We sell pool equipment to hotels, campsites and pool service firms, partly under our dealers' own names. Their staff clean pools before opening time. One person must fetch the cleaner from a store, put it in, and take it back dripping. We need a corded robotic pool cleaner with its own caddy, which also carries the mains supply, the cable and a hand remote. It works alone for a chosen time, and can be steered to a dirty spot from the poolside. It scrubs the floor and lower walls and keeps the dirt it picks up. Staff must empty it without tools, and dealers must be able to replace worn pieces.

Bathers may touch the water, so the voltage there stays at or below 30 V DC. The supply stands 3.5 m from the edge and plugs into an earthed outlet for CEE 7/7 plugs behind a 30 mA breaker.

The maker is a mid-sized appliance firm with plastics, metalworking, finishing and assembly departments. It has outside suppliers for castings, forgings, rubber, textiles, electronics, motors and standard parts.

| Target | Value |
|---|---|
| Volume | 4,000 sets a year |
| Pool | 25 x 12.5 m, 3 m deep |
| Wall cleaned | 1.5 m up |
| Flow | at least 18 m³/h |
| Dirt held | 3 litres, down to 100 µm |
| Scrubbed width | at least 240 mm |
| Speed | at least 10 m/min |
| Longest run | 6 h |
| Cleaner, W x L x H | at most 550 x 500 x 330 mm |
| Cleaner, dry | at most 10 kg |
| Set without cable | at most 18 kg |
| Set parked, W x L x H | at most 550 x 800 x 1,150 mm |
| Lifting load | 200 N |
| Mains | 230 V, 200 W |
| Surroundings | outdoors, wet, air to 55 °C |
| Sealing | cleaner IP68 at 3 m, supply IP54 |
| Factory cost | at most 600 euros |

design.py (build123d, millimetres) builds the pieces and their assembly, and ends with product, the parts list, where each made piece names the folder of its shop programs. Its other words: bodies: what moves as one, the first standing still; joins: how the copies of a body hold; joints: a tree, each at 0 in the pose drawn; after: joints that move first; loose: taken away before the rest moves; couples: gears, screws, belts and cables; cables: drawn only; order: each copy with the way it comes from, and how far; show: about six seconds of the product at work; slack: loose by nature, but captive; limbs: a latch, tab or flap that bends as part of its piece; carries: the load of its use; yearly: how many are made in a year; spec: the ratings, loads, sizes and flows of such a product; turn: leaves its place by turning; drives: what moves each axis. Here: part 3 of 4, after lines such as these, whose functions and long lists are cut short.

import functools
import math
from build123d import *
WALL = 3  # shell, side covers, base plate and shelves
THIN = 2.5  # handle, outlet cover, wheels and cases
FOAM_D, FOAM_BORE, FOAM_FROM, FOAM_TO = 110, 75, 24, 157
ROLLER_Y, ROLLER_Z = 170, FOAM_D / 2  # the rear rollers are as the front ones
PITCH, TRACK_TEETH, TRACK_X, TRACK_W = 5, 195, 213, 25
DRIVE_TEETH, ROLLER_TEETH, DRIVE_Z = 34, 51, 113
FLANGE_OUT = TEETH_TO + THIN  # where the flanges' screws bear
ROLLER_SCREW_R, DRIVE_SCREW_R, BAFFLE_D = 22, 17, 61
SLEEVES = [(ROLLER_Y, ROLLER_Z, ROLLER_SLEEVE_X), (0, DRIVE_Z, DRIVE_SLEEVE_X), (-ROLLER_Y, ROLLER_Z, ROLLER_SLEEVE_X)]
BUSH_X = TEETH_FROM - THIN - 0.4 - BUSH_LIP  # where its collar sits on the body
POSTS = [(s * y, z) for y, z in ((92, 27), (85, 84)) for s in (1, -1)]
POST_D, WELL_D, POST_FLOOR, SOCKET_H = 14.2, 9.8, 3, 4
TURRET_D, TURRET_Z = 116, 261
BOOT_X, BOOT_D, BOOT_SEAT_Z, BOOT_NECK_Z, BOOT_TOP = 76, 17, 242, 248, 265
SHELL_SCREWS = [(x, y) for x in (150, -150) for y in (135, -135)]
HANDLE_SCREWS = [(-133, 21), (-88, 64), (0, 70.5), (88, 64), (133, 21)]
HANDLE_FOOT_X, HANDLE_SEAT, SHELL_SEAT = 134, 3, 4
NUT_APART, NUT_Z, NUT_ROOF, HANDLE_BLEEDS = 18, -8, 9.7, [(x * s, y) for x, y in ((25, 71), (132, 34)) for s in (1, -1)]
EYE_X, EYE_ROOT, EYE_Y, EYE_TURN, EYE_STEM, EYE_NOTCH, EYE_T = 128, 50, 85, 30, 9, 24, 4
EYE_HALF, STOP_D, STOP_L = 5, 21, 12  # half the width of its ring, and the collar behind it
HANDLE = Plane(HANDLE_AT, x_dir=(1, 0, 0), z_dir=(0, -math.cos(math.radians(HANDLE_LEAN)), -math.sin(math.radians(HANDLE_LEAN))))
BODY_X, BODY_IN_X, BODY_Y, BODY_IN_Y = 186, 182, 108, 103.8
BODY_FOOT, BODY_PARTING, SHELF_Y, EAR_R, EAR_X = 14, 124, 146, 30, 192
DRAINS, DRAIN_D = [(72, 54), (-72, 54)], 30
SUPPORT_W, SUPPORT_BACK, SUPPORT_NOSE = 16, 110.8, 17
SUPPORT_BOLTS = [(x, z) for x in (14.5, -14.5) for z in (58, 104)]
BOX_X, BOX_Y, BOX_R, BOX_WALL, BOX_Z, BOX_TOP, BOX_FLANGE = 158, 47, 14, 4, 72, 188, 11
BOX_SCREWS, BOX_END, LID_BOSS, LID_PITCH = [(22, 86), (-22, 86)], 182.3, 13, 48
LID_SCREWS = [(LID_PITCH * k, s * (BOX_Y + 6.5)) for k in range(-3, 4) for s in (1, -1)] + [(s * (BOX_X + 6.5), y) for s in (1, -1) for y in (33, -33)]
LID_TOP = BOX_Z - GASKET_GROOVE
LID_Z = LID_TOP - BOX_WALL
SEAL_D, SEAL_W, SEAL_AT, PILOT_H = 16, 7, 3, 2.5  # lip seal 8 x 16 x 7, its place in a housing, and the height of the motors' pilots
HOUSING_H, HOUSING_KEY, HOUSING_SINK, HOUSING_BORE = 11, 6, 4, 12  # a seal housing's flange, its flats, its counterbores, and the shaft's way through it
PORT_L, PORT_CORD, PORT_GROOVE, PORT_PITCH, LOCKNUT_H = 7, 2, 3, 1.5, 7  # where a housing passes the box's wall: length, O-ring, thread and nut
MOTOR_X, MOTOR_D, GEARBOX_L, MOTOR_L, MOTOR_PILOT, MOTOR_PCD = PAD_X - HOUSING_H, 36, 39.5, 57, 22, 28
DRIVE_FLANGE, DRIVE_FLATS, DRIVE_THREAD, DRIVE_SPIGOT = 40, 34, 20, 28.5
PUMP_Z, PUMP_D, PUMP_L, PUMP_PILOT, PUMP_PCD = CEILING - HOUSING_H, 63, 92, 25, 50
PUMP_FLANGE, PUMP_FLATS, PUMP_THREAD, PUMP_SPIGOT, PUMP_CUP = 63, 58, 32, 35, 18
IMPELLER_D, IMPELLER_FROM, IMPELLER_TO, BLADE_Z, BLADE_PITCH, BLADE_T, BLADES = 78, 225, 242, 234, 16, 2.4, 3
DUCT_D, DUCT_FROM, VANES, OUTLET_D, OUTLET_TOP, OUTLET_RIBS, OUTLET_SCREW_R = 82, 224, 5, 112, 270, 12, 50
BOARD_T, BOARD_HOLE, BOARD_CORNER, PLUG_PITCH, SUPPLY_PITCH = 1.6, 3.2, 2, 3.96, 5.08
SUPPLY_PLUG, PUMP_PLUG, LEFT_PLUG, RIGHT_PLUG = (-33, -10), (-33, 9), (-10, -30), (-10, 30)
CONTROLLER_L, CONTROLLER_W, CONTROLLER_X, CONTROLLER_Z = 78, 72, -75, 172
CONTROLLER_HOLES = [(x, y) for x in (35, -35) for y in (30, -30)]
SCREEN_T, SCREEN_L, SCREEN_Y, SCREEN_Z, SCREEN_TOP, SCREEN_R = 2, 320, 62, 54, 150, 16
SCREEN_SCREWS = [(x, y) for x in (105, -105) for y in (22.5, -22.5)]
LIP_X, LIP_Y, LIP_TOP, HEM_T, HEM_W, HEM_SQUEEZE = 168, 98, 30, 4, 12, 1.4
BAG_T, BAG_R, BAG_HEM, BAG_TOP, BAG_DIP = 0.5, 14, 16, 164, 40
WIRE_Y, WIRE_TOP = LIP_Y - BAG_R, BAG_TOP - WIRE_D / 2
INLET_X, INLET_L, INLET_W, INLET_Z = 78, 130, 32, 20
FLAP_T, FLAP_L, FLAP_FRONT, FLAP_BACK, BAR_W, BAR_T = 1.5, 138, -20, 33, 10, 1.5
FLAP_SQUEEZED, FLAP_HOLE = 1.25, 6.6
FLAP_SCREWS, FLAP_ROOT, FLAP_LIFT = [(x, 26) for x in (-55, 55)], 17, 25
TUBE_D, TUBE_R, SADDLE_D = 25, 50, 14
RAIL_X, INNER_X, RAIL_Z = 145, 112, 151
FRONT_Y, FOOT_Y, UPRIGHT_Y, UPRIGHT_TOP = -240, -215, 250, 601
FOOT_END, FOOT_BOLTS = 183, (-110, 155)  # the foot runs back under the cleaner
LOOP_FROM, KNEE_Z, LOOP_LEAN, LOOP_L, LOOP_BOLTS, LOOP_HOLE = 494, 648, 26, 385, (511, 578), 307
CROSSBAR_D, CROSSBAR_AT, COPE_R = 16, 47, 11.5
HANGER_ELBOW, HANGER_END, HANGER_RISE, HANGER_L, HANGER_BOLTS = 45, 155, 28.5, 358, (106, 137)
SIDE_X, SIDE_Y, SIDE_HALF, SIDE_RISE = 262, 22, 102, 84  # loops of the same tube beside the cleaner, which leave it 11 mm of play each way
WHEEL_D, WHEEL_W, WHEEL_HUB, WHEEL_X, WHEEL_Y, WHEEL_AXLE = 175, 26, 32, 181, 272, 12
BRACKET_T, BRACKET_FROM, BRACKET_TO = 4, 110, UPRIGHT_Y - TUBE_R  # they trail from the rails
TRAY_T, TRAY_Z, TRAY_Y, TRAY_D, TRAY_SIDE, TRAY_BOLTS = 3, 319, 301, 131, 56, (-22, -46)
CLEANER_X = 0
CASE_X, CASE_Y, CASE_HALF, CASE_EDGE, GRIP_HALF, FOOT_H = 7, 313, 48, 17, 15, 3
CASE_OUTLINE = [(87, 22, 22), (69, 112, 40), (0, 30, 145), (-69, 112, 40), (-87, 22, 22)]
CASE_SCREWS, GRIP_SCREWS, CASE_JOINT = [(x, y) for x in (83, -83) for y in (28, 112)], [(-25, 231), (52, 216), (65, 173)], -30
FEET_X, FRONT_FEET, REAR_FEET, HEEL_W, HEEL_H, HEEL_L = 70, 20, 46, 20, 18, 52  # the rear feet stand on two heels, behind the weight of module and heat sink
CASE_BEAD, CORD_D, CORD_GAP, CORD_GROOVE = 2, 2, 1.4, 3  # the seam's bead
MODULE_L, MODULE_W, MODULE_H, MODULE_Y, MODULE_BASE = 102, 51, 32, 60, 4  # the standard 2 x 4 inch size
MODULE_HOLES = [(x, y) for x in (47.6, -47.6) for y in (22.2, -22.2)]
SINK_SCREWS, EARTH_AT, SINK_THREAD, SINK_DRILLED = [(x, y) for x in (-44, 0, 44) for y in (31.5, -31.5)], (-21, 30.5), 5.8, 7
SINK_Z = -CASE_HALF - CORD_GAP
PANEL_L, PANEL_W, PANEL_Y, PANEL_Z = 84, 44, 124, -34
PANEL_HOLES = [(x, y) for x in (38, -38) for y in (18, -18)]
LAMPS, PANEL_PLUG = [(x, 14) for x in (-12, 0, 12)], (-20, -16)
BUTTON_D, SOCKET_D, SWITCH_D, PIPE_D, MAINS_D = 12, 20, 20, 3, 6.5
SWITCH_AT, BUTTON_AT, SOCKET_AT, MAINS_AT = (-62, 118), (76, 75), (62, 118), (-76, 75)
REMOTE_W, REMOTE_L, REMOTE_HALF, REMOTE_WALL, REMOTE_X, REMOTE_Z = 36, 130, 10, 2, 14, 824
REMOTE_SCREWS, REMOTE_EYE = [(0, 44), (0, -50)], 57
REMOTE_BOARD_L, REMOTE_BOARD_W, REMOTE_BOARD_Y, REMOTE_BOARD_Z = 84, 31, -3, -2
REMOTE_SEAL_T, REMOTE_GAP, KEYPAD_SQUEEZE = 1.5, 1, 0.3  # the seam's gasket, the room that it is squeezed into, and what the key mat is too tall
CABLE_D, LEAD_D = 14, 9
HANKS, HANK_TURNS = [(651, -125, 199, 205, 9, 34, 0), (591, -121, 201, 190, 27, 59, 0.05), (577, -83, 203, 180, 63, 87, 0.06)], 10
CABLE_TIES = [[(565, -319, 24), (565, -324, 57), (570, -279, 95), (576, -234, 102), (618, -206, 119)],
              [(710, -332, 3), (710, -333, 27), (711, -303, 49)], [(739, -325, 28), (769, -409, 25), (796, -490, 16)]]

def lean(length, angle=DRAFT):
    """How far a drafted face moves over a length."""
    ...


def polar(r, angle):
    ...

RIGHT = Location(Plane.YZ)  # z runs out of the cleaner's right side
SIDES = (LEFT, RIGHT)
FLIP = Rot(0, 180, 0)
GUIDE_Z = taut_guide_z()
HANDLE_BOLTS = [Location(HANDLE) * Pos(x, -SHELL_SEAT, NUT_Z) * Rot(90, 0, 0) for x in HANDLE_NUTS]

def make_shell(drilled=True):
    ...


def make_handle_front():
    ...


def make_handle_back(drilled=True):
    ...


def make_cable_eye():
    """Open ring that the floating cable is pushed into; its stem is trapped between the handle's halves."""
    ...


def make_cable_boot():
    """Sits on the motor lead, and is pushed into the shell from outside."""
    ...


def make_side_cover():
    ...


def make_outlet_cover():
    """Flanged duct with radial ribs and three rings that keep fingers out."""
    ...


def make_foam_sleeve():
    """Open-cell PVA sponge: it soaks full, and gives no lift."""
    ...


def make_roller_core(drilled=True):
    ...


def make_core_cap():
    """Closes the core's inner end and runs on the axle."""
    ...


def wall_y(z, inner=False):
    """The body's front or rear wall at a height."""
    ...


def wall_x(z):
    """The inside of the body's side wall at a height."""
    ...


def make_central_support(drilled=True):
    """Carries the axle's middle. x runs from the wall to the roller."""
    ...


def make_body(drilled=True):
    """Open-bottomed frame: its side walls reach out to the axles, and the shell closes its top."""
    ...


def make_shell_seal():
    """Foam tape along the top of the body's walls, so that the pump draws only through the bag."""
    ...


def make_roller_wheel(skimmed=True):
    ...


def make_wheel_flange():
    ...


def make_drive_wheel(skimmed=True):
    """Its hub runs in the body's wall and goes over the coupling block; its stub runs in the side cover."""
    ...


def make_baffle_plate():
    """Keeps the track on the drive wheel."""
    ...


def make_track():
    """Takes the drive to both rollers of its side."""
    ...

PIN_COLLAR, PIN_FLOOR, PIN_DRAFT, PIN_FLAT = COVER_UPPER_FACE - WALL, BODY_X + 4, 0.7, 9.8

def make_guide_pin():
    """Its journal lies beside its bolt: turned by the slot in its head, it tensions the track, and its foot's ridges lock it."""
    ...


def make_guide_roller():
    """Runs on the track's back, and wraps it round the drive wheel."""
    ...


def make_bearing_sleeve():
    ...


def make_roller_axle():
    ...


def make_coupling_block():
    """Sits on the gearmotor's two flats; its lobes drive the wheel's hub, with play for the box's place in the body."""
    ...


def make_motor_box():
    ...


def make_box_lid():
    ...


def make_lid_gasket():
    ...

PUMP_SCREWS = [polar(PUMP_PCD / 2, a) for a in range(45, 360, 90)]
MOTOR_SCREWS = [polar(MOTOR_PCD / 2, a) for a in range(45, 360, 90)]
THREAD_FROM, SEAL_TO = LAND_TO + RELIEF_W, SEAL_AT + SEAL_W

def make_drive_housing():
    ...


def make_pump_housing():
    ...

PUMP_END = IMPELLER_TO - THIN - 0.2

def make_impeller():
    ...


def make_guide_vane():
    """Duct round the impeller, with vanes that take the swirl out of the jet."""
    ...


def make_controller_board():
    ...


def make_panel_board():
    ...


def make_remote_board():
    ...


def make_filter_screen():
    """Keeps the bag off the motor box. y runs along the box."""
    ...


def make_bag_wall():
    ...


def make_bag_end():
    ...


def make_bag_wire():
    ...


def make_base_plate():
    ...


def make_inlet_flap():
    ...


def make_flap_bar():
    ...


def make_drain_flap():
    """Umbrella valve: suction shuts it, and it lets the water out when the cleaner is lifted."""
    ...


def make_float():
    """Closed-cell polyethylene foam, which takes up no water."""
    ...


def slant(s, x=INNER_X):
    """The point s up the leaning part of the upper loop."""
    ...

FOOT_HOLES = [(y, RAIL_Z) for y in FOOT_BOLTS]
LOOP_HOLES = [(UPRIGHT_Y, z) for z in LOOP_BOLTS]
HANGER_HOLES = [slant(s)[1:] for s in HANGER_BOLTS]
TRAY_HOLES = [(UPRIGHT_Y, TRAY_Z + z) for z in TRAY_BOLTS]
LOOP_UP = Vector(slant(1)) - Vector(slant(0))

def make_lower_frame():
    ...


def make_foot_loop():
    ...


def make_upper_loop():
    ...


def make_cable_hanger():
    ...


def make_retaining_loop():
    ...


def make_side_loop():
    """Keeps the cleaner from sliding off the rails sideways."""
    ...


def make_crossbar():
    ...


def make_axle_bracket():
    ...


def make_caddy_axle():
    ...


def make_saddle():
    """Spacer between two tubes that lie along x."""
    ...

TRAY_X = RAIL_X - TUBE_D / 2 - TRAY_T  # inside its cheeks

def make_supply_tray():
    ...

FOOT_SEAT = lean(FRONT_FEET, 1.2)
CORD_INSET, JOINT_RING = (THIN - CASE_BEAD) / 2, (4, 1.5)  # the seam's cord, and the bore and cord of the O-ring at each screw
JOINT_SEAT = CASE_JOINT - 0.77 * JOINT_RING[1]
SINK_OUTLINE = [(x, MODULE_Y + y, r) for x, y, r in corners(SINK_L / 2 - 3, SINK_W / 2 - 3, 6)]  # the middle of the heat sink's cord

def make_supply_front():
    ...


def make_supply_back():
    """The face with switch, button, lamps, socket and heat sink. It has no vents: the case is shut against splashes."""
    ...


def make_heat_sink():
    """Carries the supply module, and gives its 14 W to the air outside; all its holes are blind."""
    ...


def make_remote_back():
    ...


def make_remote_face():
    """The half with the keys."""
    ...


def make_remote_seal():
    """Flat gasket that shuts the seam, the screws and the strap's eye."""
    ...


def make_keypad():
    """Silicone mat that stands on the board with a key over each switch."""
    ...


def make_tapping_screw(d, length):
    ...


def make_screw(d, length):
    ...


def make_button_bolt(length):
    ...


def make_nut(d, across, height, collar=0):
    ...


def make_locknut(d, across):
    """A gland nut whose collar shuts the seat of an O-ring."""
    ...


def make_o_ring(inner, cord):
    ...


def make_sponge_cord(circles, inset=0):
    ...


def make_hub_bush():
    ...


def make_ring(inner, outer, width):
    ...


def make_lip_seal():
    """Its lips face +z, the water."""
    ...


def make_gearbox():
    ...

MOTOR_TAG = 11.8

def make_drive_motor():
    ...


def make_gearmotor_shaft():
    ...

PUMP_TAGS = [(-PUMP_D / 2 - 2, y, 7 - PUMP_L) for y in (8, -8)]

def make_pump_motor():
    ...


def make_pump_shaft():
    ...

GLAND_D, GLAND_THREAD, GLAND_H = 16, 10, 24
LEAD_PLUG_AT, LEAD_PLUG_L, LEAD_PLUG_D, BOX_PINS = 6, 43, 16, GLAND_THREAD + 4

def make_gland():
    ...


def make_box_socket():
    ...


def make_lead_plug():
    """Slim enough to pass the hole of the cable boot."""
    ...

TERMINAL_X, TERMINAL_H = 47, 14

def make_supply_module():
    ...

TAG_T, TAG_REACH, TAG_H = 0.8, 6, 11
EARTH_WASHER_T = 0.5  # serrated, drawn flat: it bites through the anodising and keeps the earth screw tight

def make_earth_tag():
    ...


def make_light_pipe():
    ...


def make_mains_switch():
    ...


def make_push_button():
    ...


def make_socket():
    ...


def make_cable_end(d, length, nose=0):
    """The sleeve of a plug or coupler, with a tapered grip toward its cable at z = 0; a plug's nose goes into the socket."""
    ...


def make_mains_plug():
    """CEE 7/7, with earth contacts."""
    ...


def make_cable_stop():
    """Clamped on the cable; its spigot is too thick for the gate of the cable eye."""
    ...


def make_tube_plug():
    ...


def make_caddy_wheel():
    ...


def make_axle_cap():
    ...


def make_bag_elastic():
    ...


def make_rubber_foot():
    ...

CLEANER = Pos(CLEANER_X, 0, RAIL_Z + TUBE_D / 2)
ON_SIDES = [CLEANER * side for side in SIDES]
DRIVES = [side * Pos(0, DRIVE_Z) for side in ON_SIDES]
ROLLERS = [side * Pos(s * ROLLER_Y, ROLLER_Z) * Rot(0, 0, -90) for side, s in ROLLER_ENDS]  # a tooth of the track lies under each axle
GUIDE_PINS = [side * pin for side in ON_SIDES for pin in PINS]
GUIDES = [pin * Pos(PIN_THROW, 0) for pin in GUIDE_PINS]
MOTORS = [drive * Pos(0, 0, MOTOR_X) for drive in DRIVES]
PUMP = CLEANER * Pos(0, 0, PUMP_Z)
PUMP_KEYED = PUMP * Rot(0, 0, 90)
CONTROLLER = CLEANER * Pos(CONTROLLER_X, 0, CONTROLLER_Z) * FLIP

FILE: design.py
BOX_SOCKET = CLEANER * Pos(BOOT_X, 0, BOX_TOP)
ON_HANDLE = CLEANER * Location(HANDLE)
INLETS = [CLEANER * Pos(x, 0, INLET_Z) for x in (-INLET_X, INLET_X)]
EYE = ON_HANDLE * Pos(EYE_X, EYE_Y) * Rot(0, EYE_TURN, 0)
STOP = EYE * Pos(0, 0, -EYE_HALF - 0.2 - STOP_L)
SUPPORT_PLACES = [(CLEANER * Rot(0, 0, turn) * Pos(x, 0, z) * Rot(90, 0, 0), z) for turn in (0, 180) for x, z in SUPPORT_BOLTS]
FEET = [(x, z) for x in (FEET_X, -FEET_X) for z in (FRONT_FEET, -REAR_FEET)]
CASE = Pos(CASE_X, CASE_Y, TRAY_Z + FOOT_H - FOOT_SEAT) * Location(Plane.XZ)
CASE_BACK = CASE * Pos(0, 0, -CASE_HALF)
MODULE = CASE * Pos(0, MODULE_Y, SINK_Z)
PANEL = CASE * Pos(0, PANEL_Y, PANEL_Z + BOARD_T) * FLIP  # its lamps and radio face the wall
TOP_BAR = Vector(slant(LOOP_L, REMOTE_X))
REMOTE = Pos(TOP_BAR.X, TOP_BAR.Y, REMOTE_Z) * Location(Plane.XZ)
FRAME_HOLES = [(FOOT_HOLES, (0, 1, 0)), (LOOP_HOLES, (0, 0, 1)), (HANGER_HOLES, LOOP_UP)]
FRAME_BOLTS = [Location(Plane((0, y, z), x_dir=along, z_dir=(s, 0, 0))) for holes, along in FRAME_HOLES for s in (-1, 1) for y, z in holes]
TRAY_PLACES = [Pos(0, y, z) * side for side in SIDES for y, z in TRAY_HOLES]
WHEELS = [Pos(0, WHEEL_Y, WHEEL_D / 2) * side for side in SIDES]
SIDE_LOOPS = [Pos(0, SIDE_Y, RAIL_Z) * side for side in SIDES]
TUBE_ENDS = [Pos(x, UPRIGHT_Y, UPRIGHT_TOP) for x in (-RAIL_X, RAIL_X)] + [Pos(x, FOOT_END, RAIL_Z) * Rot(-90, 0, 0) for x in (-INNER_X, INNER_X)]
HANGER_ENDS = [Location(Plane(slant(HANGER_END, x), z_dir=LOOP_UP)) for x in (-RAIL_X, RAIL_X)]
SPACER_FROM = RAIL_X + BRACKET_T / 2 + 0.25
SPACER_L = WHEEL_X - WHEEL_HUB / 2 - 0.25 - SPACER_FROM
COUPLER = CLEANER * Location(Plane((BOOT_X + 50, -34, 274), z_dir=(-0.15, -1, -0.05)))
COUPLER_D, COUPLER_L, PLUG_D, PLUG_L = 30, 46, 28, 44
CABLE_PLUG = Location(Plane((504, 2, 94), z_dir=(-0.93, -0.36, 0)))
MAINS_PLUG = Location(Plane((131, 386, 405), x_dir=(0, 1, 0), z_dir=(0, 0, -1)))


def on(places, points=((0, 0),), z=0, turn=Pos()):
    """The same points, at height z, on each of the places."""
    return [place * Pos(x, y, z) * turn for place in places for x, y in points]


def ring_of(r, first=0):
    return [polar(r, first + 120 * k) for k in range(3)]


def copies(piece, places):
    return [place * piece for place in places]


if __name__ == "__main__":
    small_screw, long_screw, case_screw = make_tapping_screw(2.9, 9.5), make_tapping_screw(2.9, 13), make_tapping_screw(3.5, 16)
    m4_screw, m4_bolt, gland_nut = make_screw(4, 10), make_screw(4, 12), make_nut(GLAND_D, 22, 5)
    panel_nut, ring_z = make_nut(SOCKET_D, 24, 4), HOUSING_H + PORT_L - PORT_GROOVE + PORT_CORD / 2
    m4_nut, m5_nut, m6_nut = make_nut(4, 7, 3.2, 1.8), make_nut(5, 8, 4.7, 1.5), make_nut(6, 10, 5.2, 1.8)
    assembly = Compound(children=[
        Pos() * make_lower_frame(),  # Lower frame-1
        Pos() * make_retaining_loop(),  # Retaining loop-1
        *copies(make_side_loop(), SIDE_LOOPS),  # Side loop
        *copies(make_axle_bracket(), [WHEELS[1] * Pos(0, 0, x - BRACKET_T / 2) for x in (-RAIL_X, RAIL_X)]),  # Axle bracket
        Pos() * make_foot_loop(),  # Foot loop-1
        Pos() * make_upper_loop(),  # Upper loop-1
        Pos(slant(CROSSBAR_AT, 0)) * Rot(-LOOP_LEAN, 0, 0) * make_crossbar(),  # Crossbar-1
        Pos() * make_cable_hanger(),  # Cable hanger-1
        *copies(make_saddle(), on(FRAME_BOLTS, z=(RAIL_X + INNER_X) / 2)),  # Saddle
        *copies(make_button_bolt(65), on(FRAME_BOLTS, z=RAIL_X + TUBE_D / 2)),  # Frame bolt
        *copies(m6_nut, on(FRAME_BOLTS, z=INNER_X - TUBE_D / 2, turn=FLIP)),  # Frame nut
        Pos(0, TRAY_Y, TRAY_Z) * make_supply_tray(),  # Supply tray-1
        *copies(make_button_bolt(35), on(TRAY_PLACES, z=RAIL_X + TUBE_D / 2)),  # Tray bolt
        *copies(m6_nut, on(TRAY_PLACES, z=TRAY_X, turn=FLIP)),  # Tray nut
        *copies(make_tube_plug(), TUBE_ENDS),  # Tube plug
        *copies(make_tube_plug(), HANGER_ENDS),  # Hanger plug
        WHEELS[1] * make_caddy_axle(),  # Caddy axle-1
        *copies(make_ring(WHEEL_AXLE + 0.4, 18, SPACER_L), on(WHEELS, z=SPACER_FROM)),  # Wheel spacer
        *copies(make_caddy_wheel(), on(WHEELS, z=WHEEL_X)),  # Caddy wheel
        *copies(make_axle_cap(), on(WHEELS, z=WHEEL_X + WHEEL_HUB / 2 + 0.25)),  # Axle cap
        CASE * make_supply_front(),  # Supply front-1
        CASE * make_supply_back(),  # Supply back-1
        CASE * Pos(0, 0, CORD_D / 2 - CORD_GROOVE) * make_sponge_cord(CASE_OUTLINE, CORD_INSET),  # Case seal-1
        *copies(make_o_ring(*JOINT_RING), on([CASE], CASE_SCREWS, JOINT_SEAT + JOINT_RING[1] / 2)),  # Case screw O-ring
        *copies(case_screw, on([CASE], CASE_SCREWS, CASE_JOINT + WALL)),  # Case screw
        *copies(long_screw, on([CASE], GRIP_SCREWS, WALL)),  # Grip screw
        MODULE * make_heat_sink(),  # Heat sink-1
        CASE_BACK * Pos(0, 0, -CORD_D / 2) * make_sponge_cord(SINK_OUTLINE),  # Sink seal-1
        *copies(make_screw(3, 8), on([MODULE], SINK_SCREWS, CORD_GAP + THIN)),  # Sink screw
        MODULE * make_supply_module(),  # Supply module-1
        *copies(make_screw(3, 8), on([MODULE], MODULE_HOLES, MODULE_BASE)),  # Module screw
        MODULE * Pos(*EARTH_AT) * make_ring(4.3, 8, EARTH_WASHER_T),  # Earth washer-1
        MODULE * Pos(*EARTH_AT, EARTH_WASHER_T) * make_earth_tag(),  # Earth tag-1
        MODULE * Pos(*EARTH_AT, EARTH_WASHER_T + TAG_T) * make_screw(4, 6),  # Earth screw-1
        *copies(make_light_pipe(), on([CASE_BACK * Pos(0, PANEL_Y)], LAMPS, 0, FLIP)),  # Light pipe
        PANEL * make_panel_board(),  # Panel board-1
        *copies(small_screw, on([PANEL], PANEL_HOLES, 0, FLIP)),  # Panel screw
        CASE_BACK * Pos(*SWITCH_AT) * FLIP * make_mains_switch(),  # Mains switch-1
        CASE_BACK * Pos(*SWITCH_AT, THIN) * panel_nut,  # Switch nut-1
        CASE_BACK * Pos(*BUTTON_AT) * FLIP * make_push_button(),  # Cycle button-1
        CASE_BACK * Pos(*BUTTON_AT, THIN) * make_nut(BUTTON_D, 15, 3),  # Button nut-1
        CASE_BACK * Pos(*SOCKET_AT) * FLIP * make_socket(),  # Cable socket-1
        CASE_BACK * Pos(*SOCKET_AT, THIN) * panel_nut,  # Socket nut-1
        CASE_BACK * Pos(*MAINS_AT) * FLIP * make_gland(),  # Mains gland-1
        CASE_BACK * Pos(*MAINS_AT, THIN) * gland_nut,  # Mains gland nut-1
        *copies(make_rubber_foot(), [CASE * Pos(x, FOOT_SEAT, z) * Rot(-90, 0, 0) for x, z in FEET]),  # Rubber foot
        MAINS_PLUG * make_mains_plug(),  # Mains plug-1
        REMOTE * Pos(0, 0, REMOTE_GAP) * make_remote_back(),  # Remote back-1
        REMOTE * make_remote_seal(),  # Remote seal-1
        REMOTE * make_remote_face(),  # Remote face-1
        REMOTE * make_keypad(),  # Keypad-1
        REMOTE * Pos(0, REMOTE_BOARD_Y, REMOTE_BOARD_Z + BOARD_T) * FLIP * make_remote_board(),  # Remote board-1
        *copies(small_screw, on([REMOTE], REMOTE_SCREWS, -THIN, FLIP)),  # Remote screw
        CABLE_PLUG * make_cable_end(PLUG_D, PLUG_L, 9),  # Cable plug-1
        CLEANER * make_body(),  # Body-1
        *copies(make_drain_flap(), on(ON_SIDES, DRAINS, BODY_X)),  # Drain flap
        *copies(make_central_support(), ON_SIDES),  # Central support
        *copies(m4_bolt, [place * Pos(0, 0, wall_y(z, True) - 0.02) * FLIP for place, z in SUPPORT_PLACES]),  # Support bolt
        *copies(m4_nut, [place * Pos(0, 0, SUPPORT_BACK + 0.02) for place, z in SUPPORT_PLACES]),  # Support nut
        *copies(make_float(), ON_SIDES),  # Float
        CLEANER * make_shell_seal(),  # Shell seal-1
        CLEANER * make_shell(),  # Shell-1
        *copies(case_screw, on([CLEANER], SHELL_SCREWS, BODY_PARTING, FLIP)),  # Shell screw
        CLEANER * Pos(BOOT_X, 0) * make_cable_boot(),  # Cable boot-1
        ON_HANDLE * make_handle_front(),  # Handle front-1
        ON_HANDLE * make_handle_back(),  # Handle back-1
        *copies(long_screw, on([ON_HANDLE], HANDLE_SCREWS, HANDLE_SEAT)),  # Handle screw
        *copies(make_screw(5, 16), [CLEANER * place for place in HANDLE_BOLTS]),  # Handle bolt
        *copies(m5_nut, [CLEANER * place * Pos(0, 0, -SHELL_SEAT - HANDLE_SEAT - lean(abs(NUT_Z) + 4)) * FLIP * Rot(0, 0, 30) for place in HANDLE_BOLTS]),  # Handle nut
        EYE * make_cable_eye(),  # Cable eye-1
        STOP * make_cable_stop(),  # Cable stop-1
        COUPLER * make_cable_end(COUPLER_D, COUPLER_L),  # Cable coupler-1
        CLEANER * make_motor_box(),  # Motor box-1
        *copies(case_screw, on(ON_SIDES, BOX_SCREWS, BODY_X)),  # Box screw
        CLEANER * make_box_lid(),  # Box lid-1
        CLEANER * Pos(0, 0, LID_TOP) * make_lid_gasket(),  # Lid gasket-1
        *copies(case_screw, on([CLEANER], LID_SCREWS, LID_Z, FLIP)),  # Lid screw
        BOX_SOCKET * make_box_socket(),  # Box socket-1
        BOX_SOCKET * Pos(0, 0, -BOX_WALL) * FLIP * gland_nut,  # Box socket nut-1
        BOX_SOCKET * Pos(0, 0, LEAD_PLUG_AT) * make_lead_plug(),  # Lead plug-1
        *copies(make_drive_housing(), MOTORS),  # Drive housing
        *copies(make_o_ring(DRIVE_THREAD + 1, PORT_CORD), on(MOTORS, z=ring_z)),  # Drive housing O-ring
        *copies(make_locknut(DRIVE_THREAD, 26), on(MOTORS, z=HOUSING_H + PORT_L)),  # Drive housing nut
        PUMP_KEYED * make_pump_housing(),  # Pump housing-1
        PUMP * Pos(0, 0, ring_z) * make_o_ring(PUMP_THREAD + 1, PORT_CORD),  # Pump housing O-ring-1
        PUMP * Pos(0, 0, HOUSING_H + PORT_L) * make_locknut(PUMP_THREAD, 41),  # Pump housing nut-1
        *copies(make_lip_seal(), on([*MOTORS, PUMP], z=SEAL_AT)),  # Shaft seal
        CONTROLLER * make_controller_board(),  # Controller board-1
        *copies(small_screw, on([CONTROLLER], CONTROLLER_HOLES, BOARD_T)),  # Board screw
        *copies(make_gearbox(), MOTORS),  # Drive gearbox
        *copies(make_drive_motor(), MOTORS),  # Drive motor
        *copies(make_gearmotor_shaft(), MOTORS),  # Gearmotor shaft
        *copies(make_screw(3, 12), on(MOTORS, MOTOR_SCREWS, HOUSING_H - HOUSING_SINK)),  # Motor screw, thread lock
        *copies(make_coupling_block(), DRIVES),  # Coupling block
        *copies(make_hub_bush(), on(DRIVES, z=BUSH_X)),  # Hub bush
        *copies(make_drive_wheel(), DRIVES),  # Drive wheel
        *copies(make_baffle_plate(), DRIVES),  # Baffle plate
        *copies(small_screw, on(DRIVES, ring_of(DRIVE_SCREW_R, 90), FLANGE_OUT)),  # Baffle screw
        PUMP * make_pump_motor(),  # Pump motor-1
        PUMP * make_pump_shaft(),  # Pump shaft-1
        *copies(m4_bolt, on([PUMP], PUMP_SCREWS, HOUSING_H - HOUSING_SINK)),  # Pump screw, thread lock
        CLEANER * make_impeller(),  # Impeller-1
        CLEANER * Pos(0, 0, IMPELLER_TO) * m4_screw,  # Impeller screw, thread lock-1
        CLEANER * make_guide_vane(),  # Guide vane-1
        CLEANER * make_outlet_cover(),  # Outlet cover-1

        *copies(long_screw, on([CLEANER], ring_of(OUTLET_SCREW_R, 90), TURRET_Z + 2 + THIN)),  # Outlet screw
        *copies(make_roller_axle(), [CLEANER * RIGHT * Pos(y, ROLLER_Z) for y in (-ROLLER_Y, ROLLER_Y)]),  # Roller axle
        *copies(make_roller_core(), ROLLERS),  # Roller core
        *copies(make_core_cap(), ROLLERS),  # Core cap
        *copies(make_foam_sleeve(), ROLLERS),  # Foam sleeve
        *copies(make_roller_wheel(), ROLLERS),  # Roller wheel
        *copies(make_wheel_flange(), ROLLERS),  # Wheel flange
        *copies(small_screw, on(ROLLERS, ring_of(ROLLER_SCREW_R), FLANGE_OUT)),  # Flange screw
        *copies(make_track(), on(ON_SIDES, z=TRACK_X)),  # Track
        *copies(make_guide_pin(), GUIDE_PINS),  # Guide pin
        *copies(make_guide_roller(), GUIDES),  # Guide roller
        *copies(make_screw(4, 16), on(GUIDE_PINS, z=PIN_FLOOR)),  # Guide bolt
        *copies(m4_nut, on(GUIDE_PINS, z=wall_x(GUIDE_Z) - 0.02, turn=FLIP)),  # Guide nut
        *copies(make_side_cover(), ON_SIDES),  # Side cover
        *copies(make_bearing_sleeve(), [side * Pos(*at) for side in ON_SIDES for at in SLEEVES]),  # Bearing sleeve
        *copies(m4_bolt, on(ON_SIDES, POSTS, BODY_X + POST_FLOOR)),  # Cover bolt
        *copies(m4_nut, [side * Pos(y, z, wall_x(z) - 0.02) * FLIP for side in ON_SIDES for y, z in POSTS]),  # Cover nut
        CLEANER * Pos(0, 0, SCREEN_Z) * Rot(0, 0, 90) * make_filter_screen(),  # Filter screen-1
        *copies(small_screw, on([CLEANER], SCREEN_SCREWS, SCREEN_Z - SCREEN_T, FLIP)),  # Screen screw
        CLEANER * make_base_plate(),  # Base plate-1
        *copies(make_inlet_flap(), INLETS),  # Inlet flap
        *copies(make_flap_bar(), on(INLETS, z=FLAP_SQUEEZED)),  # Flap bar
        *copies(small_screw, on(INLETS, FLAP_SCREWS, FLAP_SQUEEZED + BAR_T)),  # Flap screw
        *copies(make_bag_wire(), on([CLEANER], [(0, WIRE_Y), (0, -WIRE_Y)])),  # Bag wire
        CLEANER * RIGHT * make_bag_wall(),  # Bag wall-1
        *copies(make_bag_end(), on(ON_SIDES, z=LIP_X)),  # Bag end
        CLEANER * Pos(0, 0, BAG_HEM) * make_bag_elastic(),  # Bag elastic-1
    ])


# Cables


def run(d, finish, body, place, *points):
    """A wire along straight legs, with bends of a little over three diameters."""
    path = [(place * Pos(*p)).position for p in points]
    ways = [(b - a).normalized() for a, b in zip(path, path[1:])]
    through = [(path[0], ways[0])]
    for at, u, v in zip(path[1:], ways, ways[1:]):
        cut = 3.3 * d * math.tan(math.radians(u.get_angle(v)) / 2)
        through += [(at - u * cut, u), (at + v * cut, v)]
    return {"d": d, "finish": finish, "through": [[body, list(at), list(way)] for at, way in through + [(path[-1], ways[-1])]]}


def draped(d, finish, points, first=None, last=None):
    """A cord that lies in smooth curves through (body, point) pairs."""
    path = [Vector(p) for _, p in points]
    legs = [(b - a).normalized() for a, b in zip(path, path[1:])]
    ways = [Vector(first or legs[0]), *(u + v for u, v in zip(legs, legs[1:])), Vector(last or legs[-1])]
    return {"d": d, "finish": finish, "through": [[body, list(at), list(way.normalized())] for (body, _), at, way in zip(points, path, ways)]}


def at(place, *point):
    return (place * Pos(*point)).position


def way(place, s=1):
    return place.z_axis.direction * s


def pins(centre, count, along, pitch=PLUG_PITCH):
    """The ways of a plug on the controller board, in the cleaner's frame."""
    spots = [[v + pitch * (k - (count - 1) / 2) * (i == along) for i, v in enumerate(centre)] for k in range(count)]
    return [(CONTROLLER_X - x, y) for x, y in spots]


def coil():
    """The floating cable, each hank laid inward and outward again."""
    points = []
    for x, y, long, short, low, high, slope in HANKS:
        for k in range(8 * HANK_TURNS):
            turn, angle = k / 8, 45 * k + 100
            inward = (CABLE_D + 2) * min(turn, HANK_TURNS - turn) + 4 * math.sin(2.4 * turn)
            u, v = polar(long - inward, angle)[0] + 8 * math.sin(1.3 * turn), polar(short - inward, angle)[1]
            points.append((x + u, y + v, low + (high - low) * turn / HANK_TURNS + slope * u + 2 * math.sin(4.1 * turn)))
    return points


BLUE, BLACK, RED = "#3f7fd0 rubber", "black rubber", "red plastic"
PLUG_TOP = CONTROLLER_Z - BOARD_T - 11
SUPPLY_PINS, PUMP_PINS, LEFT_PINS, RIGHT_PINS = pins(SUPPLY_PLUG, 3, 1, SUPPLY_PITCH), pins(PUMP_PLUG, 3, 1)[::2], pins(LEFT_PLUG, 2, 0), pins(RIGHT_PLUG, 2, 0)
TAG_X, TAG_Y = MOTOR_X - GEARBOX_L - MOTOR_L - 3.5, MOTOR_TAG + 0.3
TETHER_HELD = [(152, -170, 249), (185, -178, 251), (221, -180, 254), (242, -198, 232), (229, -220, 182), (205, -245, 120)]
TETHER_LAID = [(225, -265, 205), (237, -295, 100), (295, -375, 30), (370, -465, 7), (470, -540, 7), (576, -537, 7), (707, -494, 7), (822, -428, 7), (897, -312, 7), (889, -214, 7), (845, -139, 7),
               (790, 30, 7), (655, 95, 7), (517, 40, 7), (454, -95, 7), (497, -250, 7), (629, -329, 7), (785, -287, 9), (879, -253, 22), (925, -124, 18), (897, 1, 16), (788, 89, 10)]
CORD_LAID = [(-98, 418, 399), (-128, 390, 409), (-129, 338, 430), (-108, 296, 469), (-76, 286, 522), (-60, 290, 567), (-56, 316, 578), (-58, 342, 557), (-66, 336, 515), (-48, 308, 500), (-10, 290, 505), (22, 318, 505), (60, 363, 505), (112, 384, 472), (131, 386, 431)]
SOCKET_CUPS = [(SOCKET_AT[0] - x, SOCKET_AT[1] + y, 19 - CASE_HALF) for x, y in ring_of(4.5)]
TERMINAL_Z, KNOT = SINK_Z + TERMINAL_H, TOP_BAR - Vector(0, 0, 55)
EARTH_BLADE = (EARTH_AT[0] - TAG_REACH, MODULE_Y + EARTH_AT[1], SINK_Z + EARTH_WASHER_T + TAG_H)
CORES = [(MAINS_AT[0] + x, MAINS_AT[1] + y) for x, y in ring_of(1.4, 150)]  # live, neutral, earth
PANEL_WAYS = [(-PANEL_PLUG[0] - 2.5 * (k - 2), PANEL_Y + PANEL_PLUG[1], PANEL_Z + BOARD_T + 7) for k in range(5)]  # plus, minus, data, button, button

# Mains, 100 to 240 V, 4 A at most, from an outlet with a 30 mA residual current breaker: plug, cord, gland, switch in the live core, supply module with its own fuse.
# The earth core ends on a screw of its own in the heat sink, over a serrated washer. The switch stops all drives.
# 24 V, 14.6 A: module, socket, floating cable (two cores of 2.5 mm2 and a data core), lead, box socket, J1 (16 A) and F1 (15 A) of the controller board; 50 mA for the panel board.
# The drives take 7.5 A at work. They would take 8.5 A at their rated torques and 12.4 A with all three at their limits, but the microcontroller slows the pump until the cleaner draws no more than 7.6 A. The module shuts off on a short circuit, and F1 backs it up.
# The cable's 30 m drop about 3 V at work, so the motors run about a tenth under their rated speed.
# Pump motor, 5.5 A: J2, switched by Q1, which comparator U10 chops at 8.2 A. Left and right gearmotor, 1 A running, 1.5 A at its rated torque and 2.1 A at the limit: J3 and J4, bridges U3 and U4.
# The microcontroller reads all three motor currents, and stops a motor that is jammed or has lost its load.
# 3.3 V, 30 mA, from each board's regulator: microcontrollers, tilt sensor U5 and radio. Cycle button: J1 of the panel board. Remote: 3 V coin cell.
CABLES = [
    draped(CABLE_D, BLUE, [*[("cleaner", p) for p in (at(COUPLER, 0, 0, COUPLER_L), STOP.position, at(EYE, 0, 0, EYE_HALF), *[at(CLEANER, *p) for p in TETHER_HELD])], *[("caddy", p) for p in TETHER_LAID + coil() + [(598, 52, 99)]], ("caddy", CABLE_PLUG.position)], way(COUPLER), way(CABLE_PLUG)),
    run(LEAD_D, BLUE, "cleaner", CLEANER, (BOOT_X, 0, BOX_TOP + LEAD_PLUG_AT + LEAD_PLUG_L), (BOOT_X, 0, BOOT_TOP + 27), (BOOT_X + 30, 0, BOOT_TOP + 27)),
    draped(LEAD_D, BLACK, [("cleaner", at(CLEANER, BOOT_X + 30, 0, BOOT_TOP + 27)), ("cleaner", COUPLER.position)], (1, 0, 0), way(COUPLER)),  # its last bend, in a black guard
    *[run(2.6, colour, "cleaner", CLEANER, (BOOT_X + dx, dy, BOX_TOP - BOX_PINS), (BOOT_X + dx, dy, z), (38, -37, z), (-28, -37, z), (*pin, z), (*pin, PLUG_TOP))
      for colour, (dx, dy), pin, z in zip((BLACK, "yellow plastic", RED), ring_of(3.5, 230), SUPPLY_PINS, (141, 138, 135))],
    *[run(2.6, colour, "cleaner", CLEANER, (*pin, PLUG_TOP), (*pin, z), (x, 33, z), (x, 33, tag[2] + 0.4), (x - 4, tag[1], tag[2] + 0.4), (tag[0] - 4, tag[1], tag[2] + 0.4))
      for colour, pin, tag, x, z in zip((RED, BLACK), PUMP_PINS, [(x, y, PUMP_Z + z) for x, y, z in PUMP_TAGS], (-51, -46), (136, 141))],
    run(1.8, RED, "cleaner", CLEANER, (*LEFT_PINS[0], PLUG_TOP), (*LEFT_PINS[0], DRIVE_Z), (-TAG_X, -27, DRIVE_Z), (-TAG_X, -TAG_Y, DRIVE_Z)),
    run(1.8, BLACK, "cleaner", CLEANER, (*LEFT_PINS[1], PLUG_TOP), (*LEFT_PINS[1], 136), (-66, 24, 136), (-66, 24, DRIVE_Z), (-TAG_X, 24, DRIVE_Z), (-TAG_X, TAG_Y, DRIVE_Z)),
    run(1.8, RED, "cleaner", CLEANER, (*RIGHT_PINS[0], PLUG_TOP), (*RIGHT_PINS[0], 148), (-35, 37, 148), (TAG_X, 37, 148), (TAG_X, 30, DRIVE_Z), (TAG_X, TAG_Y, DRIVE_Z)),
    run(1.8, BLACK, "cleaner", CLEANER, (*RIGHT_PINS[1], PLUG_TOP), (*RIGHT_PINS[1], 146), (-35, 39.5, 146), (58, 39.5, 146), (58, -24, 146), (58, -24, DRIVE_Z), (TAG_X, -24, DRIVE_Z), (TAG_X, -TAG_Y, DRIVE_Z)),
    draped(MAINS_D, BLACK, [("caddy", at(CASE_BACK, *MAINS_AT, GLAND_THREAD + 3)), ("caddy", at(CASE_BACK, *MAINS_AT, -GLAND_H)), *[("caddy", p) for p in CORD_LAID], ("caddy", MAINS_PLUG.position)], (0, 1, 0), way(MAINS_PLUG)),
    run(2, "brown plastic", "caddy", CASE, (*CORES[0], -35), (*CORES[0], -14), (SWITCH_AT[0] - 3.5, SWITCH_AT[1], -14), (SWITCH_AT[0] - 3.5, SWITCH_AT[1], -28)),
    run(2, "brown plastic", "caddy", CASE, (SWITCH_AT[0] + 3.5, SWITCH_AT[1], -28), (SWITCH_AT[0] + 3.5, SWITCH_AT[1], -12), (-TERMINAL_X, MODULE_Y + 5, -12), (-TERMINAL_X, MODULE_Y + 5, TERMINAL_Z)),
    run(2, "blue plastic", "caddy", CASE, (*CORES[1], -35), (*CORES[1], -16), (-TERMINAL_X, MODULE_Y - 5, -16), (-TERMINAL_X, MODULE_Y - 5, TERMINAL_Z)),
    run(2, "#9db82e plastic", "caddy", CASE, (*CORES[2], -35), (*CORES[2], -5), (*EARTH_BLADE[:2], -5), EARTH_BLADE),
    *[run(3, colour, "caddy", CASE, cup, (*cup[:2], z), (TERMINAL_X, MODULE_Y + y, z), (TERMINAL_X, MODULE_Y + y, TERMINAL_Z)) for colour, cup, y, z in zip((RED, BLACK), SOCKET_CUPS[::2], (-4, -12), (-4, 0))],
    *[run(1.4, colour, "caddy", CASE, plug, (*plug[:2], z), (TERMINAL_X, MODULE_Y + y, z), (TERMINAL_X, MODULE_Y + y, TERMINAL_Z)) for colour, plug, y, z in zip((RED, BLACK), PANEL_WAYS, (12, 4), (-13, -11))],
    run(1.4, "yellow plastic", "caddy", CASE, PANEL_WAYS[2], (*PANEL_WAYS[2][:2], -16), (*SOCKET_CUPS[1][:2], -16), SOCKET_CUPS[1]),
    *[run(1.4, "white plastic", "caddy", CASE, plug, (*plug[:2], -8), (BUTTON_AT[0] + x, BUTTON_AT[1], -8), (BUTTON_AT[0] + x, BUTTON_AT[1], -29.5)) for plug, x in zip(PANEL_WAYS[3:], (2.5, -2.5))],
    draped(2.6, BLACK, [("caddy", KNOT), *[("caddy", TOP_BAR + Vector(0, *polar(TUBE_D / 2 + 1.7, a))) for a in range(-15, 196, 30)], ("caddy", KNOT)]),  # the remote's strap
    draped(2.6, BLACK, [("caddy", KNOT), ("remote", at(REMOTE, 0, REMOTE_L / 2, 0))]),  # its thin end is looped through the eye
    *[draped(4, "white plastic", [("caddy", p) for p in tie]) for tie in CABLE_TIES],
]


def each(piece, *numbers):
    """The names of copies: the first n, or those from one number to another."""
    first, last = (1, *numbers)[-2:]
    return [f"{piece}-{k}" for k in range(first, last + 1)]


def made(name, material, finish, **more):
    return {name: {"folder": name.lower().replace(" ", "_"), "material": material, "finish": finish, **more}}


def stainless(standard, *names):
    return {name: {"bought": standard, "material": "stainless steel 316", "finish": "stainless steel"} for name in names}


def bought(name, what, material, finish, grams, **more):
    return {name: {"bought": what, "material": material, "finish": finish, "grams": grams, **more}}


def thread(male, d, pitch, z0, z1, places=((0, 0),)):
    return [{"male": male, "d": d, "pitch": pitch, "from": [x, y, z0], "to": [x, y, z1]} for x, y in places]


def put(names, way=None, travel=30, **more):
    return {"put": [names] if isinstance(names, str) else names, **({"from": list(way), "travel": travel} if way else {}), **more}


def sides(piece, n=1, travel=30, s=1):
    """n copies from the left, then n from the right; s = -1 brings them from inside."""
    return [put(each(piece, n * k + 1, n * k + n), (s * x, 0, 0), travel) for k, x in enumerate((-1, 1))]


def hinge(name, parent, place, axis=(1, 0, 0)):
    return {"name": name, "type": "hinge", "on": parent, "moves": name, "at": list(place.position), "axis": list(axis)}


WHITE, SKY, COAL, SILVER = "#eceef5 plastic", "#78b4e4 plastic", "#1b1c22 plastic", "#a3a9b4 paint"
TUBE, SHEET, ACETAL = "aluminium 6063-T6", "aluminium 5052-H32", "acetal (POM)"
GEARMOTOR = "planetary gear motor 36 mm, 24 V, 60 rpm, 3 N m, stainless shaft, hard chromed and plunge ground"
PUMP_MOTOR = "brushed DC motor 63 mm, 24 V, 100 W, 2800 rpm, 0.34 N m, ball bearings, thermal cut-out, suppressed, stainless shaft, hard chromed and plunge ground"
GLAND = "cable gland M16 x 1.5, nylon, IP68, with sealing ring and locknut"
BOX_CONNECTOR = "circular connector M12 L, panel, front mount, 63 V, 16 A, IP68, with sealing ring and locknut"
SWITCH = "round rocker switch, hole 20, on-off, 6 A 250 V, IP65, with sealing ring and nut"
BUTTON, SOCKET = "panel push button 12 mm, 1 A, IP67, with sealing ring and nut", "panel socket 20 mm, 3 poles, 15 A, keyed, IP68, with sealing ring and nut"
SPONGE_CORD = "closed-cell silicone sponge cord dia. 2, joined into a ring"
HOUSING, ANODISED = "aluminium 6061-T6", "dark grey anodised aluminium"
UP, DOWN, FRONT, REAR = (0, 0, 1), (0, 0, -1), (0, -1, 0), (0, 1, 0)
HANDS = ("left", "right")
ROLLER_NAMES = ("left front roller", "left rear roller", "right rear roller", "right front roller")
GUIDE_NAMES = ("left front guide", "left rear guide", "right rear guide", "right front guide")
LIFT, SWING, TRAVEL, CURVE = 90, -23, -43, 1600
ROLLED = [math.degrees(math.radians(SWING - TRAVEL) * (CURVE + s * (FOAM_FROM + FOAM_TO) / 2) / ROLLER_Z) * ROLLER_TEETH / DRIVE_TEETH for s in (-1, 1)]

product = {
    "name": "Robotic pool cleaner with caddy",
    "yearly": 4000,
    "pieces": {
        **made("Lower frame", TUBE, SILVER), **made("Retaining loop", TUBE, SILVER), **made("Side loop", TUBE, SILVER), **made("Foot loop", TUBE, SILVER), **made("Upper loop", TUBE, SILVER),
        **made("Crossbar", TUBE, SILVER), **made("Cable hanger", TUBE, SILVER), **made("Axle bracket", SHEET, SILVER), **made("Supply tray", SHEET, SILVER),
        **made("Saddle", "PP", COAL), **made("Caddy axle", "stainless steel 304", "stainless steel"),
        **made("Supply front", "PC-ABS V0", COAL), **made("Supply back", "PC-ABS V0", COAL), **made("Panel board", "FR4", "green"),
        **made("Heat sink", TUBE, "black anodised aluminium", threads=thread(False, 3, 0.5, 0, -SINK_THREAD, MODULE_HOLES + SINK_SCREWS) + thread(False, 4, 0.7, 0, -SINK_THREAD, [EARTH_AT])),
        **made("Remote back", "ASA", "#3a3c42 plastic"), **made("Remote face", "ASA", "#3a3c42 plastic"), **made("Keypad", "silicone", "grey rubber"), **made("Remote board", "FR4", "green"),
        **made("Remote seal", "foam", "grey foam", grade="closed-cell silicone sponge"),
        **made("Body", "ASA", WHITE), **made("Shell", "ASA", WHITE), **made("Side cover", "ASA", SKY), **made("Handle front", "ASA", SKY), **made("Handle back", "ASA", SKY),
        **made("Cable eye", "PA6-GF30", COAL), **made("Cable boot", "TPU", SKY), **made("Central support", ACETAL, WHITE), **made("Drain flap", "rubber EPDM", BLACK),
        **made("Float", "foam", "dark grey foam", grade="closed-cell polyethylene, 45 kg/m3"), **made("Foam sleeve", "foam", "#24252b foam", grade="open-cell PVA sponge, water absorbing"),
        **made("Motor box", "PP-GF30", COAL), **made("Box lid", "PP-GF30", COAL), **made("Lid gasket", "rubber EPDM", BLACK),
        **made("Drive housing", HOUSING, ANODISED, threads=thread(True, DRIVE_THREAD, PORT_PITCH, DRIVE_SPIGOT, THREAD_FROM)),
        **made("Pump housing", HOUSING, ANODISED, threads=thread(True, PUMP_THREAD, PORT_PITCH, PUMP_SPIGOT, THREAD_FROM)),
        **made("Controller board", "FR4", "green"), **made("Coupling block", "sintered stainless steel", "stainless steel"),
        **made("Drive wheel", ACETAL, WHITE), **made("Baffle plate", ACETAL, WHITE), **made("Impeller", "PA6-GF30", "#e6d9a8 plastic"),
        **made("Guide vane", "ASA", WHITE), **made("Outlet cover", "ASA", WHITE), **made("Roller axle", "stainless steel 316", "stainless steel"),
        **made("Roller core", "PP", COAL), **made("Core cap", ACETAL, COAL),
        **made("Roller wheel", ACETAL, WHITE), **made("Wheel flange", ACETAL, WHITE), **made("Guide pin", "ASA", SKY),
        **made("Guide roller", ACETAL, WHITE), **made("Bearing sleeve", "HDPE", WHITE), **made("Filter screen", "PP", WHITE), **made("Base plate", "ASA", WHITE),
        **made("Inlet flap", "rubber EPDM", BLACK), **made("Flap bar", "stainless steel 316", "stainless steel"), **made("Bag wire", "stainless steel 316", "stainless steel"),
        **made("Bag wall", "fabric", "white fabric"), **made("Bag end", "fabric", "white fabric"),  # polyester, 70 microns
        **stainless("TAPPING 2.9x9.5", "Board screw", "Panel screw", "Remote screw", "Baffle screw", "Flange screw", "Screen screw", "Flap screw"),
        **stainless("TAPPING 2.9x13", "Grip screw", "Handle screw", "Outlet screw"),
        **stainless("TAPPING 3.5x16", "Case screw", "Shell screw", "Box screw", "Lid screw"),
        **stainless("ISO7045 M3x8", "Module screw", "Sink screw"), **stainless("ISO7045 M3x12", "Motor screw, thread lock"),
        **stainless("ISO7045 M4x6", "Earth screw"), **stainless("ISO7045 M4x10", "Impeller screw, thread lock"),
        **stainless("ISO7045 M4x12", "Support bolt", "Cover bolt", "Pump screw, thread lock"), **stainless("ISO7045 M4x16", "Guide bolt"),
        **stainless("ISO10511 M4", "Support nut", "Cover nut", "Guide nut"), **stainless("ISO7045 M5x16", "Handle bolt"), **stainless("ISO7040 M5", "Handle nut"),
        **stainless("ISO7380 M6x65", "Frame bolt"), **stainless("ISO7380 M6x35", "Tray bolt"), **stainless("ISO7040 M6", "Frame nut", "Tray nut"),
        "Rubber foot": {"bought": "FOOT 10x3"},
        **{name: {"bought": f"ORING {inner}x{cord}", "material": "rubber EPDM", "finish": BLACK}
           for name, (inner, cord) in (("Case screw O-ring", JOINT_RING), ("Drive housing O-ring", (DRIVE_THREAD + 1, PORT_CORD)), ("Pump housing O-ring", (PUMP_THREAD + 1, PORT_CORD)))},
        **bought("Drive housing nut", "gland locknut M20 x 1.5 with collar, glass-filled nylon", "PA6-GF30", COAL, 3, threads=thread(False, DRIVE_THREAD, PORT_PITCH, 0, LOCKNUT_H)),
        **bought("Pump housing nut", "gland locknut M32 x 1.5 with collar, glass-filled nylon", "PA6-GF30", COAL, 7, threads=thread(False, PUMP_THREAD, PORT_PITCH, 0, LOCKNUT_H)),
        **bought("Shaft seal", "rotary shaft seal 8 x 16 x 7, twin lip, nbr, stainless spring", "rubber NBR", BLACK, 2),
        **bought("Hub bush", "flanged plain bearing 25 x 28 x 11.5, solid polymer, for use under water", ACETAL, "grey plastic", 3),
        **bought("Drive gearbox", GEARMOTOR, "steel and zinc", "steel", 182, threads=thread(False, 3, 0.5, 0, -7, MOTOR_SCREWS)),
        **bought("Drive motor", GEARMOTOR, "zinc steel", "grey zinc steel", 215), **bought("Gearmotor shaft", GEARMOTOR, "stainless steel 316", "stainless steel", 17),
        **bought("Pump motor", PUMP_MOTOR, "zinc steel", "black paint", 1150, threads=thread(False, 4, 0.7, 0, -9, PUMP_SCREWS)),
        **bought("Pump shaft", PUMP_MOTOR, "stainless steel 316", "stainless steel", 25, threads=thread(False, 4, 0.7, PUMP_END - PUMP_Z, PUMP_END - PUMP_Z - 10)),
        **bought("Track", "timing belt T5, 25 wide, endless, 975 long, 195 teeth, polyurethane with aramid cords", "TPU", "#d47a35 rubber", 48, flexible=True),
        **bought("Box socket", BOX_CONNECTOR, "stainless steel 316", "stainless steel", 18, threads=thread(True, GLAND_D, 1.5, 0, -GLAND_THREAD) + thread(True, 12, 1, LEAD_PLUG_AT + 9, 5)),
        **bought("Box socket nut", BOX_CONNECTOR, "PA6", "light grey plastic", 1.3, threads=thread(False, GLAND_D, 1.5, 0, 5)),
        **bought("Lead plug", "circular cable plug M12 L, straight, 63 V, 16 A, IP68, moulded on its lead", "PA6", COAL, 16, threads=thread(False, 12, 1, 0, 9.5)),
        **bought("Shell seal", "closed-cell EPDM foam tape 3 x 3, self-adhesive", "foam", "dark grey foam", 2),
        **bought("Case seal", SPONGE_CORD, "foam", "grey foam", 1), **bought("Sink seal", SPONGE_CORD, "foam", "grey foam", 0.5),
        **bought("Light pipe", "press-fit light pipe 3 mm, sealed, IP67", "PC", "clear", 0.1), **bought("Earth tag", "earth tab M4, blade 6.3, bent up 90 deg", "brass C260", "brass", 0.7),
        **bought("Earth washer", "serrated lock washer M4, DIN 6798 A, 4.3 x 8 x 0.5", "stainless spring steel 301", "stainless steel", 0.1),
        **bought("Mains switch", SWITCH, "PA6", COAL, 7, threads=thread(True, SWITCH_D, 1, 0, -10)), **bought("Switch nut", SWITCH, "PA6", COAL, 1.5, threads=thread(False, SWITCH_D, 1, 0, 4)),
        **bought("Mains gland", GLAND, "PA6", COAL, 7, threads=thread(True, GLAND_D, 1.5, 0, -GLAND_THREAD)),
        **bought("Mains gland nut", GLAND, "PA6", COAL, 1.3, threads=thread(False, GLAND_D, 1.5, 0, 5)),
        **bought("Cycle button", BUTTON, "PA6", "blue plastic", 4, threads=thread(True, BUTTON_D, 0.75, 0, -10)),
        **bought("Button nut", BUTTON, "PA6", COAL, 0.5, threads=thread(False, BUTTON_D, 0.75, 0, 3)),
        **bought("Cable socket", SOCKET, "PA6", COAL, 14, threads=thread(True, SOCKET_D, 1, 0, -10)),
        **bought("Socket nut", SOCKET, "PA6", COAL, 1.5, threads=thread(False, SOCKET_D, 1, 0, 4)),
        **bought("Supply module", "potted power supply, cooled through its base plate, 100 to 240 V to 24 V, 14.6 A, 350 W, 93% efficient, with fuse, overload and thermal cut-out", "aluminium", "aluminium", 360),
        **bought("Mains plug", "European mains plug CEE 7/7 with earth, 10 A, moulded on its cord 3 x 0.75 mm2", "PVC", COAL, 40),
        **bought("Cable plug", "cable plug, 3 poles, 15 A, keyed, IP68", "PA6", COAL, 35),
        **bought("Cable coupler", "cable coupler, 3 poles, 15 A, keyed, IP68", "PA6", COAL, 45),
        **bought("Cable stop", "split clamp collar with spigot for cable dia. 14, nylon", "PA6", COAL, 3),  # it leads a pull on the cable into the handle
        **bought("Tube plug", "tube end plug for tube dia. 25 x 2", "TPE", COAL, 3), **bought("Hanger plug", "tube end plug for tube dia. 25 x 2", "TPE", "#a3a9b4 plastic", 3),
        **bought("Caddy wheel", "solid wheel 175 x 26, bore 12, plain bearing, rubber on polypropylene, 40 kg", "rubber", BLACK, 340),
        **bought("Bag elastic", "closed-cell EPDM sponge strip 12 x 4, sewn into a loop", "foam", "dark grey foam", 8),
        **bought("Wheel spacer", f"spacer sleeve 12.4 x 18 x {SPACER_L:g}, nylon", "PA6", COAL, 3),
        **bought("Axle cap", "push-on axle cap 12 mm, domed, stainless", "stainless steel 304", "stainless steel", 3),
    },
    "bodies": {
        "caddy": ["Lower frame-1"],
        **{f"{hand} caddy wheel": [f"Caddy wheel-{k}"] for k, hand in enumerate(HANDS, 1)},
        "remote": ["Remote back-1", "Remote face-1", "Remote seal-1", "Keypad-1", "Remote board-1", *each("Remote screw", 2)],
        "cleaner": [name for piece, n in {
            "Body": 1, "Drain flap": 4, "Central support": 2, "Support bolt": 8, "Support nut": 8, "Float": 2, "Shell seal": 1, "Shell": 1, "Shell screw": 4, "Cable boot": 1, "Handle front": 1, "Handle back": 1,
            "Handle screw": 5, "Handle bolt": 4, "Handle nut": 4, "Cable eye": 1, "Cable stop": 1, "Cable coupler": 1, "Motor box": 1, "Box screw": 4, "Box lid": 1, "Lid gasket": 1, "Lid screw": 18, "Box socket": 1,
            "Box socket nut": 1, "Lead plug": 1, "Shaft seal": 3, "Drive housing": 2, "Drive housing O-ring": 2, "Drive housing nut": 2, "Pump housing": 1, "Pump housing O-ring": 1, "Pump housing nut": 1,
            "Controller board": 1, "Board screw": 4, "Drive gearbox": 2, "Drive motor": 2, "Motor screw, thread lock": 8, "Pump motor": 1, "Pump screw, thread lock": 4,
            "Guide vane": 1, "Outlet cover": 1, "Outlet screw": 3, "Roller axle": 2, "Track": 2, "Hub bush": 2, "Guide pin": 4, "Guide bolt": 4, "Guide nut": 4,
            "Side cover": 2, "Bearing sleeve": 6, "Cover bolt": 8, "Cover nut": 8, "Filter screen": 1, "Screen screw": 4, "Base plate": 1, "Inlet flap": 2, "Flap bar": 2, "Flap screw": 4,
            "Bag wire": 2, "Bag wall": 1, "Bag end": 2, "Bag elastic": 1}.items() for name in each(piece, n)],
        **{f"{hand} drive": [*[f"{piece}-{k}" for piece in ("Gearmotor shaft", "Coupling block", "Drive wheel", "Baffle plate")], *each("Baffle screw", 3 * k - 2, 3 * k)] for k, hand in enumerate(HANDS, 1)},
        **{name: [*[f"{piece}-{k}" for piece in ("Roller wheel", "Wheel flange", "Roller core", "Core cap", "Foam sleeve")], *each("Flange screw", 3 * k - 2, 3 * k)] for k, name in enumerate(ROLLER_NAMES, 1)},
        **{name: [f"Guide roller-{k}"] for k, name in enumerate(GUIDE_NAMES, 1)},
        "pump": ["Pump shaft-1", "Impeller-1", "Impeller screw, thread lock-1"],
    },
    "joins": [
        # TIG fillets
        ["Retaining loop-1", "Lower frame-1", "weld"], ["Crossbar-1", "Upper loop-1", "weld"], *[[name, "Lower frame-1", "weld"] for name in each("Axle bracket", 2) + each("Side loop", 2)],
        *[[name, f"{tube}-1", "press"] for plugs, tube in ((each("Tube plug", 2), "Lower frame"), (each("Tube plug", 3, 4), "Foot loop"), (each("Hanger plug", 2), "Cable hanger")) for name in plugs],
        *[[name, "Caddy axle-1", "press"] for name in each("Axle cap", 2)],
        *[[name, "Supply back-1", "press"] for name in each("Light pipe", 3)],
        *[[name, "Supply back-1" if k % 2 else "Supply front-1", "glue"] for k, name in enumerate(each("Rubber foot", 4))],
        *[[name, "Supply tray-1", "rests"] for name in each("Rubber foot", 4)],
        *[[name, "Body-1", "snap"] for name in each("Drain flap", 4)],
        ["Base plate-1", "Body-1", "snap"],  # its two latches are undone by hand to empty the bag
        ["Cable boot-1", "Shell-1", "snap"], *[[name, "Body-1", "glue"] for name in [*each("Float", 2), "Shell seal-1"]],
        *[[seal, housing, "press"] for seal, housing in zip(each("Shaft seal", 3), [*each("Drive housing", 2), "Pump housing-1"])],
        *[[name, "Body-1", "press"] for name in each("Hub bush", 2)],
        *[[f"Bearing sleeve-{k}", f"Side cover-{(k + 2) // 3}", "press"] for k in range(1, 7)],  # pushed in by hand; collar and key hold them
        *[[f"Core cap-{k}", f"Roller core-{k}", "press"] for k in range(1, 5)],  # pushed in by hand, and captive beside the central support
        *[[f"Foam sleeve-{k}", f"Roller core-{k}", "press"] for k in range(1, 5)],  # stretched over the core's ribs
        *[[name, "Base plate-1", "glue"] for name in each("Bag wire", 2)],
        *[[name, "Bag wall-1", "sew"] for name in each("Bag end", 2)], ["Bag elastic-1", "Bag wall-1", "sew"],
        ["Bag elastic-1", "Base plate-1", "press"],  # pushed into its groove by hand, and peeled out for washing
    ],
    "joints": [
        # The cleaner only rests on the rails. It is lifted off by hand and then drives freely
        {"name": "carry", "type": "turn-slide", "on": "caddy", "moves": "cleaner", "at": [CLEANER_X - CURVE, 0, RAIL_Z], "axis": UP, "loose": True,
         "range": {"slide": [-CLEANER.position.Z, LIFT], "turn": [TRAVEL, 0]}, "after": {"carry.slide": LIFT, "carry.turn": SWING}},
        *[hinge(f"{hand} drive", "cleaner", place) for hand, place in zip(HANDS, MOTORS)],
        hinge("pump", "cleaner", PUMP, UP),
        *[hinge(name, "cleaner", place) for name, place in zip(ROLLER_NAMES, on(ROLLERS, z=TRACK_X))],
        *[hinge(name, "cleaner", place) for name, place in zip(GUIDE_NAMES, on(GUIDES, z=TRACK_X))],
        *[hinge(f"{hand} caddy wheel", "caddy", place) for hand, place in zip(HANDS, on(WHEELS, z=WHEEL_X))],
        # The remote hangs on its strap, and is taken off to steer
        {"name": "strap", "type": "ball", "on": "caddy", "moves": "remote", "at": list(TOP_BAR), "axis": UP, "range": [-10, 10], "slack": True},
    ],
    "couples": [
        *[{"follows": name, "drive": f"{HANDS[k // 2]} drive", "between": [f"Roller wheel-{k + 1}", f"Drive wheel-{k // 2 + 1}"], "belt": f"Track-{k // 2 + 1}"} for k, name in enumerate(ROLLER_NAMES)],
        *[{"follows": name, "drive": f"{HANDS[k // 2]} drive", "between": [f"Guide roller-{k + 1}", f"Drive wheel-{k // 2 + 1}"], "belt": f"Track-{k // 2 + 1}", "crossed": True} for k, name in enumerate(GUIDE_NAMES)],
    ],
    # The peaks are what the controller board's current limits allow.
    "drives": [
        *[{"joint": f"{hand} drive", "by": [f"Drive gearbox-{k}", f"Gearmotor shaft-{k}"], "rated": 3, "peak": 4.4, "speed": 360} for k, hand in enumerate(HANDS, 1)],
        {"joint": "pump", "by": ["Pump motor-1", "Pump shaft-1"], "rated": 0.34, "peak": 0.5, "speed": 16800},
    ],
